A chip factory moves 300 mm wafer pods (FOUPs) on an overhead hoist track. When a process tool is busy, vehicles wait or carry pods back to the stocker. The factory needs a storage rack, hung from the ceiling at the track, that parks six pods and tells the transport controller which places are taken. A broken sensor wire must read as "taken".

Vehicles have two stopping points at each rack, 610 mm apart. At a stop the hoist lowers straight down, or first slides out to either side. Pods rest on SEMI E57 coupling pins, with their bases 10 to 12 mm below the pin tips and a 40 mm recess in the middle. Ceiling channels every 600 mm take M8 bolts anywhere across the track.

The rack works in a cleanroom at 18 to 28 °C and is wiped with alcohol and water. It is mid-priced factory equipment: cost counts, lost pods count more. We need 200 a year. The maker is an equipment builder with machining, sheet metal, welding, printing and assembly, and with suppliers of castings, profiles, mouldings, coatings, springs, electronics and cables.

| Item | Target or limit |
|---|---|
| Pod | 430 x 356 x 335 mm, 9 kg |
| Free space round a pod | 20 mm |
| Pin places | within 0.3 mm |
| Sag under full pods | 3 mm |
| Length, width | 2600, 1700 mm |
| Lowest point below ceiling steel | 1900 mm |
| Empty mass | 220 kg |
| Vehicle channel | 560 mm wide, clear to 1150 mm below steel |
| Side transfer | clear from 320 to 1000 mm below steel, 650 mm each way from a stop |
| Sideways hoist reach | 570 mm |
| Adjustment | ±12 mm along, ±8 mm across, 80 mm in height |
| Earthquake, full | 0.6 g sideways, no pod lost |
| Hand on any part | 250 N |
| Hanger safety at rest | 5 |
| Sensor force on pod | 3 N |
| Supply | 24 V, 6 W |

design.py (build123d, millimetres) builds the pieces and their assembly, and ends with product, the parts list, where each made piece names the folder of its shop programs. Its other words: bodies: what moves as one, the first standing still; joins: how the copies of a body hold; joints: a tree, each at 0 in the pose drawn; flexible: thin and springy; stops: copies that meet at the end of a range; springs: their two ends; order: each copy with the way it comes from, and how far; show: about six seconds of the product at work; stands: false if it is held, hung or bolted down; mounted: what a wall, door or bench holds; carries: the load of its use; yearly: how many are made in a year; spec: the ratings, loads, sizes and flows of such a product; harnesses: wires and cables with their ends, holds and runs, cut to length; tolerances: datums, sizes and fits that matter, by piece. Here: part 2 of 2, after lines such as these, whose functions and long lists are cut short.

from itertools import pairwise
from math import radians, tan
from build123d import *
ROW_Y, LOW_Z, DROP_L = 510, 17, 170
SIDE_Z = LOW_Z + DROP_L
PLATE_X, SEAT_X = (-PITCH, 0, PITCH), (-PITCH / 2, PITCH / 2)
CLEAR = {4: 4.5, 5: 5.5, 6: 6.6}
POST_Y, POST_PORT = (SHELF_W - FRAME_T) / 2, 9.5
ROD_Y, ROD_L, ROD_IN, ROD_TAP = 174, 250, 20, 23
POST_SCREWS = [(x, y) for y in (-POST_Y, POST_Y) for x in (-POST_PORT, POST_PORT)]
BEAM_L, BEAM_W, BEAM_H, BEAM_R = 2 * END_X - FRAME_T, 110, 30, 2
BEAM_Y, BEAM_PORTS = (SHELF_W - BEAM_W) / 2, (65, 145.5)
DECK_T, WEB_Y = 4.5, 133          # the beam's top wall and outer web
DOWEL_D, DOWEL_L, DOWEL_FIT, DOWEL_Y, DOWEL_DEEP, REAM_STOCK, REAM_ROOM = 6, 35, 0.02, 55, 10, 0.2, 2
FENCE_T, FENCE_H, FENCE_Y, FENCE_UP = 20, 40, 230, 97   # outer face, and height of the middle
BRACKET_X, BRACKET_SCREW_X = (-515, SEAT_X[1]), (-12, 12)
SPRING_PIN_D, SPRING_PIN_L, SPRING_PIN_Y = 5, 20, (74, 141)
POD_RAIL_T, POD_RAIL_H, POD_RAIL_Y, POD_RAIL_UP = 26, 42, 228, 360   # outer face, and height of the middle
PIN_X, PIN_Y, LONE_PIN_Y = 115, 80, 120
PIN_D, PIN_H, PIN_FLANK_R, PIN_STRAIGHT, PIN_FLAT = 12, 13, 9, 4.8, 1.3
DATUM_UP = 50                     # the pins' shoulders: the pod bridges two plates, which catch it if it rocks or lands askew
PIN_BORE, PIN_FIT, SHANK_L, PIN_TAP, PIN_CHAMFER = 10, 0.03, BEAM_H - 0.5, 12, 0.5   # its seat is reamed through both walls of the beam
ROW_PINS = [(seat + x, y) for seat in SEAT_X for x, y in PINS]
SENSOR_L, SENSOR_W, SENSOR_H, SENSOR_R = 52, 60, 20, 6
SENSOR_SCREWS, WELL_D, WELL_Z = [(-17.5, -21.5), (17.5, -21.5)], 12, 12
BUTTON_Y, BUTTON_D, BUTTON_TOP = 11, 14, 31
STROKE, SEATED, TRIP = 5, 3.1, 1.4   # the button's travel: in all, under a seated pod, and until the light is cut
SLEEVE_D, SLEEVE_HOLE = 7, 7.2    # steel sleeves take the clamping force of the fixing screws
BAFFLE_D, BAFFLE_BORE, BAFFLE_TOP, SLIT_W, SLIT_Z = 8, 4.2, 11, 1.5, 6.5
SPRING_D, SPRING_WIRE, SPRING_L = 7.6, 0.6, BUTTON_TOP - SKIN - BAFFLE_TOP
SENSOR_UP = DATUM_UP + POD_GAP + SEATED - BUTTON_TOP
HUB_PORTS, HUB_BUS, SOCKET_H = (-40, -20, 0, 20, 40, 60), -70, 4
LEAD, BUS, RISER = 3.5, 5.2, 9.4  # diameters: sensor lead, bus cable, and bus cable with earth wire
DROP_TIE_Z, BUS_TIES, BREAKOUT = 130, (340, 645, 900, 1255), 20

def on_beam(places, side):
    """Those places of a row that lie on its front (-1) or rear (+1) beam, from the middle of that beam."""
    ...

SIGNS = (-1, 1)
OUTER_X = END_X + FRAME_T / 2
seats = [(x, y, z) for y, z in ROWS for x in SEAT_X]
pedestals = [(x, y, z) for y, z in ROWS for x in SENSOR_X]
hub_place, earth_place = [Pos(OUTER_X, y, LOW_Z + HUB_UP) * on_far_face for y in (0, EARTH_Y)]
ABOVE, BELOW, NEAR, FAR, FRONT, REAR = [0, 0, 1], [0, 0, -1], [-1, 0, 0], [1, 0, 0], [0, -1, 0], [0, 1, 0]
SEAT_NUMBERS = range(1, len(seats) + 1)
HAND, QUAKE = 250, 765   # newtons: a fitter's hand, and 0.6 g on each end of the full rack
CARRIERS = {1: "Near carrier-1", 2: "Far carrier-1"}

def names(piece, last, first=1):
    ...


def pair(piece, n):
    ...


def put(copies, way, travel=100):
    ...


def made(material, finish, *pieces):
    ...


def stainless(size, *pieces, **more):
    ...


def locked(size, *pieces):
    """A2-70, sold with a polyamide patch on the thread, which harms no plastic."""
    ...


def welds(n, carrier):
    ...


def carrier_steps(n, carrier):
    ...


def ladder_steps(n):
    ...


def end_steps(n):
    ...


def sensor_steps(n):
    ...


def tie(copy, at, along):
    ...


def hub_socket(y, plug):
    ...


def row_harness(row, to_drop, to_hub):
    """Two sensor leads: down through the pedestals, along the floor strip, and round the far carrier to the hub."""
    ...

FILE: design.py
def bus_harness():
    """The hub's protected 24 V supply and data, and the frame's earth, tied round a post; the site's wiring goes on from there."""
    holds = {f"b{k}": tie("Post-6", [OUTER_X + RISER / 2, POST_Y - ROW_Y, z], ABOVE) for k, z in enumerate(BUS_TIES)}
    spans = [b - a + 1 for a, b in pairwise(BUS_TIES)]
    x, y, z = holds["b3"]["at"]
    holds["fork"] = {"at": [x, y, BUS_TIES[0] - BREAKOUT], "along": ABOVE}
    return {"name": "Bus cable", "after": "Mount screw-1", "holds": holds,
            "ends": {"hub": hub_socket(HUB_BUS, "M12 4"), "ceiling": {"by": "open", "at": [x, y, z + 100], "out": BELOW},
                     "earth": {"on": "Earth screw-1", "by": "ring M5", "at": list(earth_place.position), "out": ABOVE, "row": FAR}},
            "runs": [["hub", 460, [OUTER_X + 85, HUB_BUS - 40, SIDE_Z - 70], "fork"], ["earth", 350, "fork"],
                     ["fork", BREAKOUT, "b0", spans[0], "b1", spans[1], "b2", spans[2], "b3", 101, "ceiling"]],
            "wires": [["PE", "earth.1", "ceiling.5", "4 mm2 green-yellow"]],
            "cables": [{"kind": "4x0.34 grey PUR cable", "d": BUS, "from": "hub", "to": "ceiling",
                        "cores": [["+24V", "1", "1", "brown", 0.2], ["AUX", "2", "2", "white", 0], ["GND", "3", "3", "blue", 0.2],
                                  ["DATA", "4", "4", "black", 0.05]]}]}


bearers = ["Right cross member-1", CARRIERS[1], "Left cross member-1", "Left cross member-2", CARRIERS[2], "Right cross member-2"]
cap_hosts = ([tube for tube in bearers for _ in SIGNS for _ in BEAM_PORTS] + [post for post in names("Post", 8) for _ in SIGNS]
             + [tube for tube in bearers if "cross" in tube for _ in POST_SCREWS] + names("Post", 8))
dowel_hosts = [f"{beam}-{row}" for row in (1, 2, 3) for _ in PLATE_X for beam in ("Front beam", "Rear beam")]
bracket_hosts = [f"{beam}-{row}" for beam in ("Rear beam", "Front beam") for row in (1, 3) for _ in BRACKET_X]

product = {
    "name": "Ceiling-hung FOUP storage rack with seating sensors",
    "yearly": 200,
    "pieces": {
        **made("aluminium 6063-T6", "#dededc paint", "Near carrier", "Far carrier", "Drop", "Left cross member", "Right cross member",
               "End cap", "Guard leg", "Guard top"),
        **made("aluminium 6063-T6", "#dededc anodised", "Post", "Rung", "Top tie", "Front beam", "Rear beam", "Floor strip",
               "Pod rail"),
        **made("aluminium 6061-T6", "#dededc anodised", "Head bar", "Hanger bar", "Ceiling rail", "Shelf plate", "Pedestal foot", "Pedestal",
               "Fence", "Fence bracket", "Rail spacer"),
        **made("stainless steel 304", "stainless steel", "Coupling pin", "Button spring"),
        **made("PC-ABS", "black plastic", "Sensor base", "Sensor cover"),
        **made("acetal (POM)", "black plastic", "Button"),
        **made("FR4", "green", "Sensor board"),
        **stainless(f"ROD M10x{ROD_L} A2-70", "Hanger rod"),
        **stainless("ISO4035 M10", "Jam nut"),
        **stainless("ISO7040 M10", "Lock nut"),
        **stainless("large washer ISO7093 M10, 30 x 2.5", "Washer", grams=12.2),
        **stainless("large washer ISO7093 M6, 18 x 1.6", "Pin washer", grams=2.8),
        **stainless(f"ISO2338 {DOWEL_D}x{DOWEL_L}", "Dowel"),
        **stainless(f"spacer sleeve M5, {CLEAR[5]} x {SLEEVE_D} x {WELL_Z}", "Sensor sleeve", grams=1.4),
        **stainless(f"slotted spring pin ISO 8752 {SPRING_PIN_D} x {SPRING_PIN_L}, heavy duty, A2", "Spring pin", grams=1.8),
        **locked("ISO7380 M6x55", "Plate screw"),
        **locked("ISO7380 M6x30", "Pedestal screw"),
        **locked("ISO7380 M6x22", "Bracket screw"),
        **locked("ISO10642 M6x25", "Fence screw"),
        **locked("ISO4762 M6x80", "Post screw"),
        **locked("ISO4762 M6x60", "Rail screw"),
        **locked("ISO4762 M6x25", "Beam screw", "Rung screw", "Foot screw"),
        **locked("ISO4762 M6x12", "Pin screw"),
        **locked("ISO4762 M5x20", "Strip screw", "Hub screw"),
        **locked("ISO7380 M5x20", "Sensor screw"),
        **locked("ISO7380 M4x8", "Mount screw"),
        **stainless("ISO4762 M5x10", "Earth screw"),
        **stainless("TAPPING 2.9x13", "Case screw"),
        "Spring washer": {"bought": "spring lock washer M5, DIN 127 B, 5.1 x 9.2 x 1.2", "material": "spring steel", "finish": "zinc steel", "grams": 0.4},
        "Hole cap": {"bought": "ribbed push-in cover cap for an 11 mm hole", "material": "LDPE", "finish": "#dededc plastic", "grams": 0.3,
                     "flexible": True},
        "Rail plug": {"bought": "ribbed push-in plug for 40 x 20 tube, wall 2", "material": "LDPE", "finish": "#dededc plastic", "grams": 4},
        "Slot nut": {"bought": "hammer nut for profile 40, slot 8, M6, steel", "material": "mild steel", "finish": "zinc steel", "grams": 4.6,
                     "threads": [{"male": False, "d": 6, "pitch": 1, "from": [0, 0, 2.2], "to": [0, 0, -5]}]},
        "Input hub": {"bought": "sensor input module, 6 x M8 PNP, M12 bus, 24 V 2 W", "material": "PBT-GF30", "finish": "light grey plastic", "grams": 180},
        "Tie mount": {"bought": "screw-on cable tie mount 20 x 10, for M4", "material": "PA6", "finish": "white plastic", "grams": 1},
    },
    # At installation the rack is shifted in its slots and levelled on its rods, from 5 down to 170 up; here the nuts are locked
    "bodies": {"frame": ["Ceiling rail-1"], **{f"button {n}": [f"Button-{n}"] for n in SEAT_NUMBERS}},
    # TIG welds, the mitres dressed flush; the caps and plugs grip by their ribs, and the spring pins, 5.5 when free, by their spring
    "joins": [weld for n, carrier in CARRIERS.items() for weld in welds(n, carrier)]
    + [[f"Hole cap-{n}", host, "press"] for n, host in enumerate(cap_hosts, 1)]
    + [[f"Dowel-{n}", host, "press"] for n, host in enumerate(dowel_hosts, 1)]
    + [[f"Rail plug-{n}", rail, "press"] for n, rail in enumerate(names("Pod rail", 4) * 2, 1)]
    + [[pin, host, "press"] for n, beam in enumerate(bracket_hosts, 1) for pin in pair("Spring pin", n) for host in (f"Fence bracket-{n}", beam)],
    "joints": [{"name": f"seat {n}", "type": "slide", "on": "frame", "moves": f"button {n}", "at": [x, y + BUTTON_Y, z + SENSOR_UP + SENSOR_H],
                "axis": BELOW, "range": [0, STROKE]} for n, (x, y, z) in enumerate(pedestals, 1)],
    "stops": [{"joint": f"seat {n}", "at": at, "between": [f"Button-{n}", f"{stop}-{n}"]}
              for n in SEAT_NUMBERS for at, stop in ((0, "Sensor cover"), (STROKE, "Sensor base"))],
    "springs": [{"copy": f"Button spring-{n}", "from": ["frame", [x, y + BUTTON_Y, z + SENSOR_UP + BAFFLE_TOP]],
                 "to": [f"button {n}", [x, y + BUTTON_Y, z + SENSOR_UP + BAFFLE_TOP + SPRING_L]]} for n, (x, y, z) in enumerate(pedestals, 1)],
    "harnesses": [row_harness(0, 300, (285, 305)), row_harness(1, None, (245, 240)), row_harness(2, 335, (285, 270)), bus_harness()],
    "order": [
        *[{"group": f"carrier {n}", "steps": carrier_steps(n, carrier)} for n, carrier in CARRIERS.items()],
        *[{"group": f"ladder {n}", "steps": ladder_steps(n)} for n in range(1, 5)],
        *[{"group": f"end {n}", "steps": end_steps(n)} for n in CARRIERS],
        *[{"group": f"sensor {n}", "steps": sensor_steps(n)} for n in SEAT_NUMBERS],
        {"group": "hangers", "steps": [{"put": names("Ceiling rail", 4)}, put(names("Hanger rod", 8), BELOW),
                                       put(names("Jam nut", 8), BELOW, ROD_L), put(names("Jam nut", 16, 9), BELOW)]},
        # Shelves between the two ends; the beam screws are tightened once the plates have spaced the beams
        {"put": ["@end 1"]},
        put(names("Front beam", 3) + names("Rear beam", 3), FAR), put(names("Beam screw", 12), NEAR),
        put(names("Slot nut", 16), FAR, BEAM_L),
        put(["@end 2"], FAR), put(names("Beam screw", 24, 13), FAR),
        put(names("Floor strip", 3), BELOW), put(names("Strip screw", 12), BELOW),
        put(names("Dowel", 18), ABOVE), put(names("Shelf plate", 9), ABOVE), put(names("Plate screw", 36), BELOW),
        put(names("Coupling pin", 18), ABOVE), put(names("Pin washer", 18), BELOW), put(names("Pin screw", 18), BELOW),
        put(names("Fence bracket", 8), BELOW, 150), put(names("Bracket screw", 16), BELOW), put(names("Spring pin", 16), BELOW),
        put(names("Fence", 4), ABOVE), put(names("Fence screw", 8), REAR), put(names("Fence screw", 16, 9), FRONT),
        put(names("Rail spacer", 8), ABOVE), put(names("Pod rail", 4), ABOVE),
        put(names("Rail screw", 8)[::2], REAR, 120), put(names("Rail screw", 8)[1::2], FRONT, 120),
        # Top frames; the caps go in once the frame is square and tight
        put(names("Head bar", 4), ABOVE), put(names("Top tie", 4), ABOVE), put(names("Hanger bar", 4), ABOVE),
        put(names("Post screw", 16), ABOVE),
        put(names("Hole cap", 12), NEAR), put(names("Hole cap", 24, 13), FAR), put(names("Hole cap", 56, 41), BELOW),
        put(names("Hole cap", 64, 57)[::2], REAR), put(names("Hole cap", 64, 57)[1::2], FRONT),
        put(names("Rail plug", 4), NEAR), put(names("Rail plug", 8, 5), FAR),
        # Wiring and sensors
        put(names("Pedestal foot", 6), ABOVE), put(names("Pedestal", 6), ABOVE), put(names("Pedestal screw", 12), BELOW),
        put(["Input hub-1"], FAR), put(names("Hub screw", 2), FAR),
        put(names("Tie mount", 15), BELOW), put(names("Mount screw", 15), BELOW),
        put(["Spring washer-1"], FAR), put(["Earth screw-1"], FAR),
        *[put([f"@sensor {n}"], ABOVE) for n in SEAT_NUMBERS], put(names("Sensor sleeve", 12), ABOVE), put(names("Sensor screw", 12), ABOVE),
        # On site the hangers are fixed first, and the rack is lifted onto them
        put(names("Washer", 16, 9), ABOVE), put(["@hangers"], ABOVE), put(names("Washer", 8), BELOW, 25), put(names("Lock nut", 8), BELOW, 22),
    ],
    "show": [*[{"move": {f"seat {n}": SEATED}, "seconds": 0.7} for n in SEAT_NUMBERS],
             {"move": {f"seat {n}": 0 for n in SEAT_NUMBERS}, "seconds": 1.5}],
    "carries": [{"on": names("Coupling pin", 3 * n, 3 * n - 2), "newtons": 90} for n in SEAT_NUMBERS],   # a full pod of 9 kg
    # Each pin's seat lies within 0.1 of its place in its beam
    "tolerances": {beam: {"features": [{"at": [x, y, (BEAM_H - DECK_T) / 2], "d": PIN_BORE, "size": "H7", "position": 0.2}
                                       for x, y in on_beam(ROW_PINS, side)]} for beam, side in (("Front beam", -1), ("Rear beam", 1))},
    "stands": False,
    "mounted": names("Ceiling rail", 4),
    "spec": {"mates": [[f"Coupling pin-{3 * n}", "load port", [x, y, z + DATUM_UP], ABOVE] for n, (x, y, z) in enumerate(seats, 1)],
             "loads": [   # an earthquake, and a hand on a fence's free end, on a pin, on a pod rail and on a button
                 *[{"on": carrier, "newtons": QUAKE, "way": way} for carrier in CARRIERS.values() for way in (FAR, REAR)],
                 *[{"on": "Fence-1", "newtons": HAND, "way": way, "at": [BEAM_L / 2, FENCE_T / 2 - FENCE_Y - ROW_Y, SIDE_Z + FENCE_UP]}
                   for way in (FRONT, BELOW)],
                 {"on": "Coupling pin-3", "newtons": HAND, "way": FRONT, "at": [SEAT_X[0], -ROW_Y - LONE_PIN_Y, SIDE_Z + DATUM_UP + PIN_H]},
                 {"on": "Pod rail-1", "newtons": HAND, "way": FRONT, "at": [0, POD_RAIL_T - POD_RAIL_Y - ROW_Y, SIDE_Z + POD_RAIL_UP]},
                 {"on": "Button-1", "newtons": HAND, "way": BELOW}],
             "wafer": 300, "range_c": [18, 28], "volts": 24, "watts": 4, "size": [2280, 1504, 1685], "grams": 206000},
}
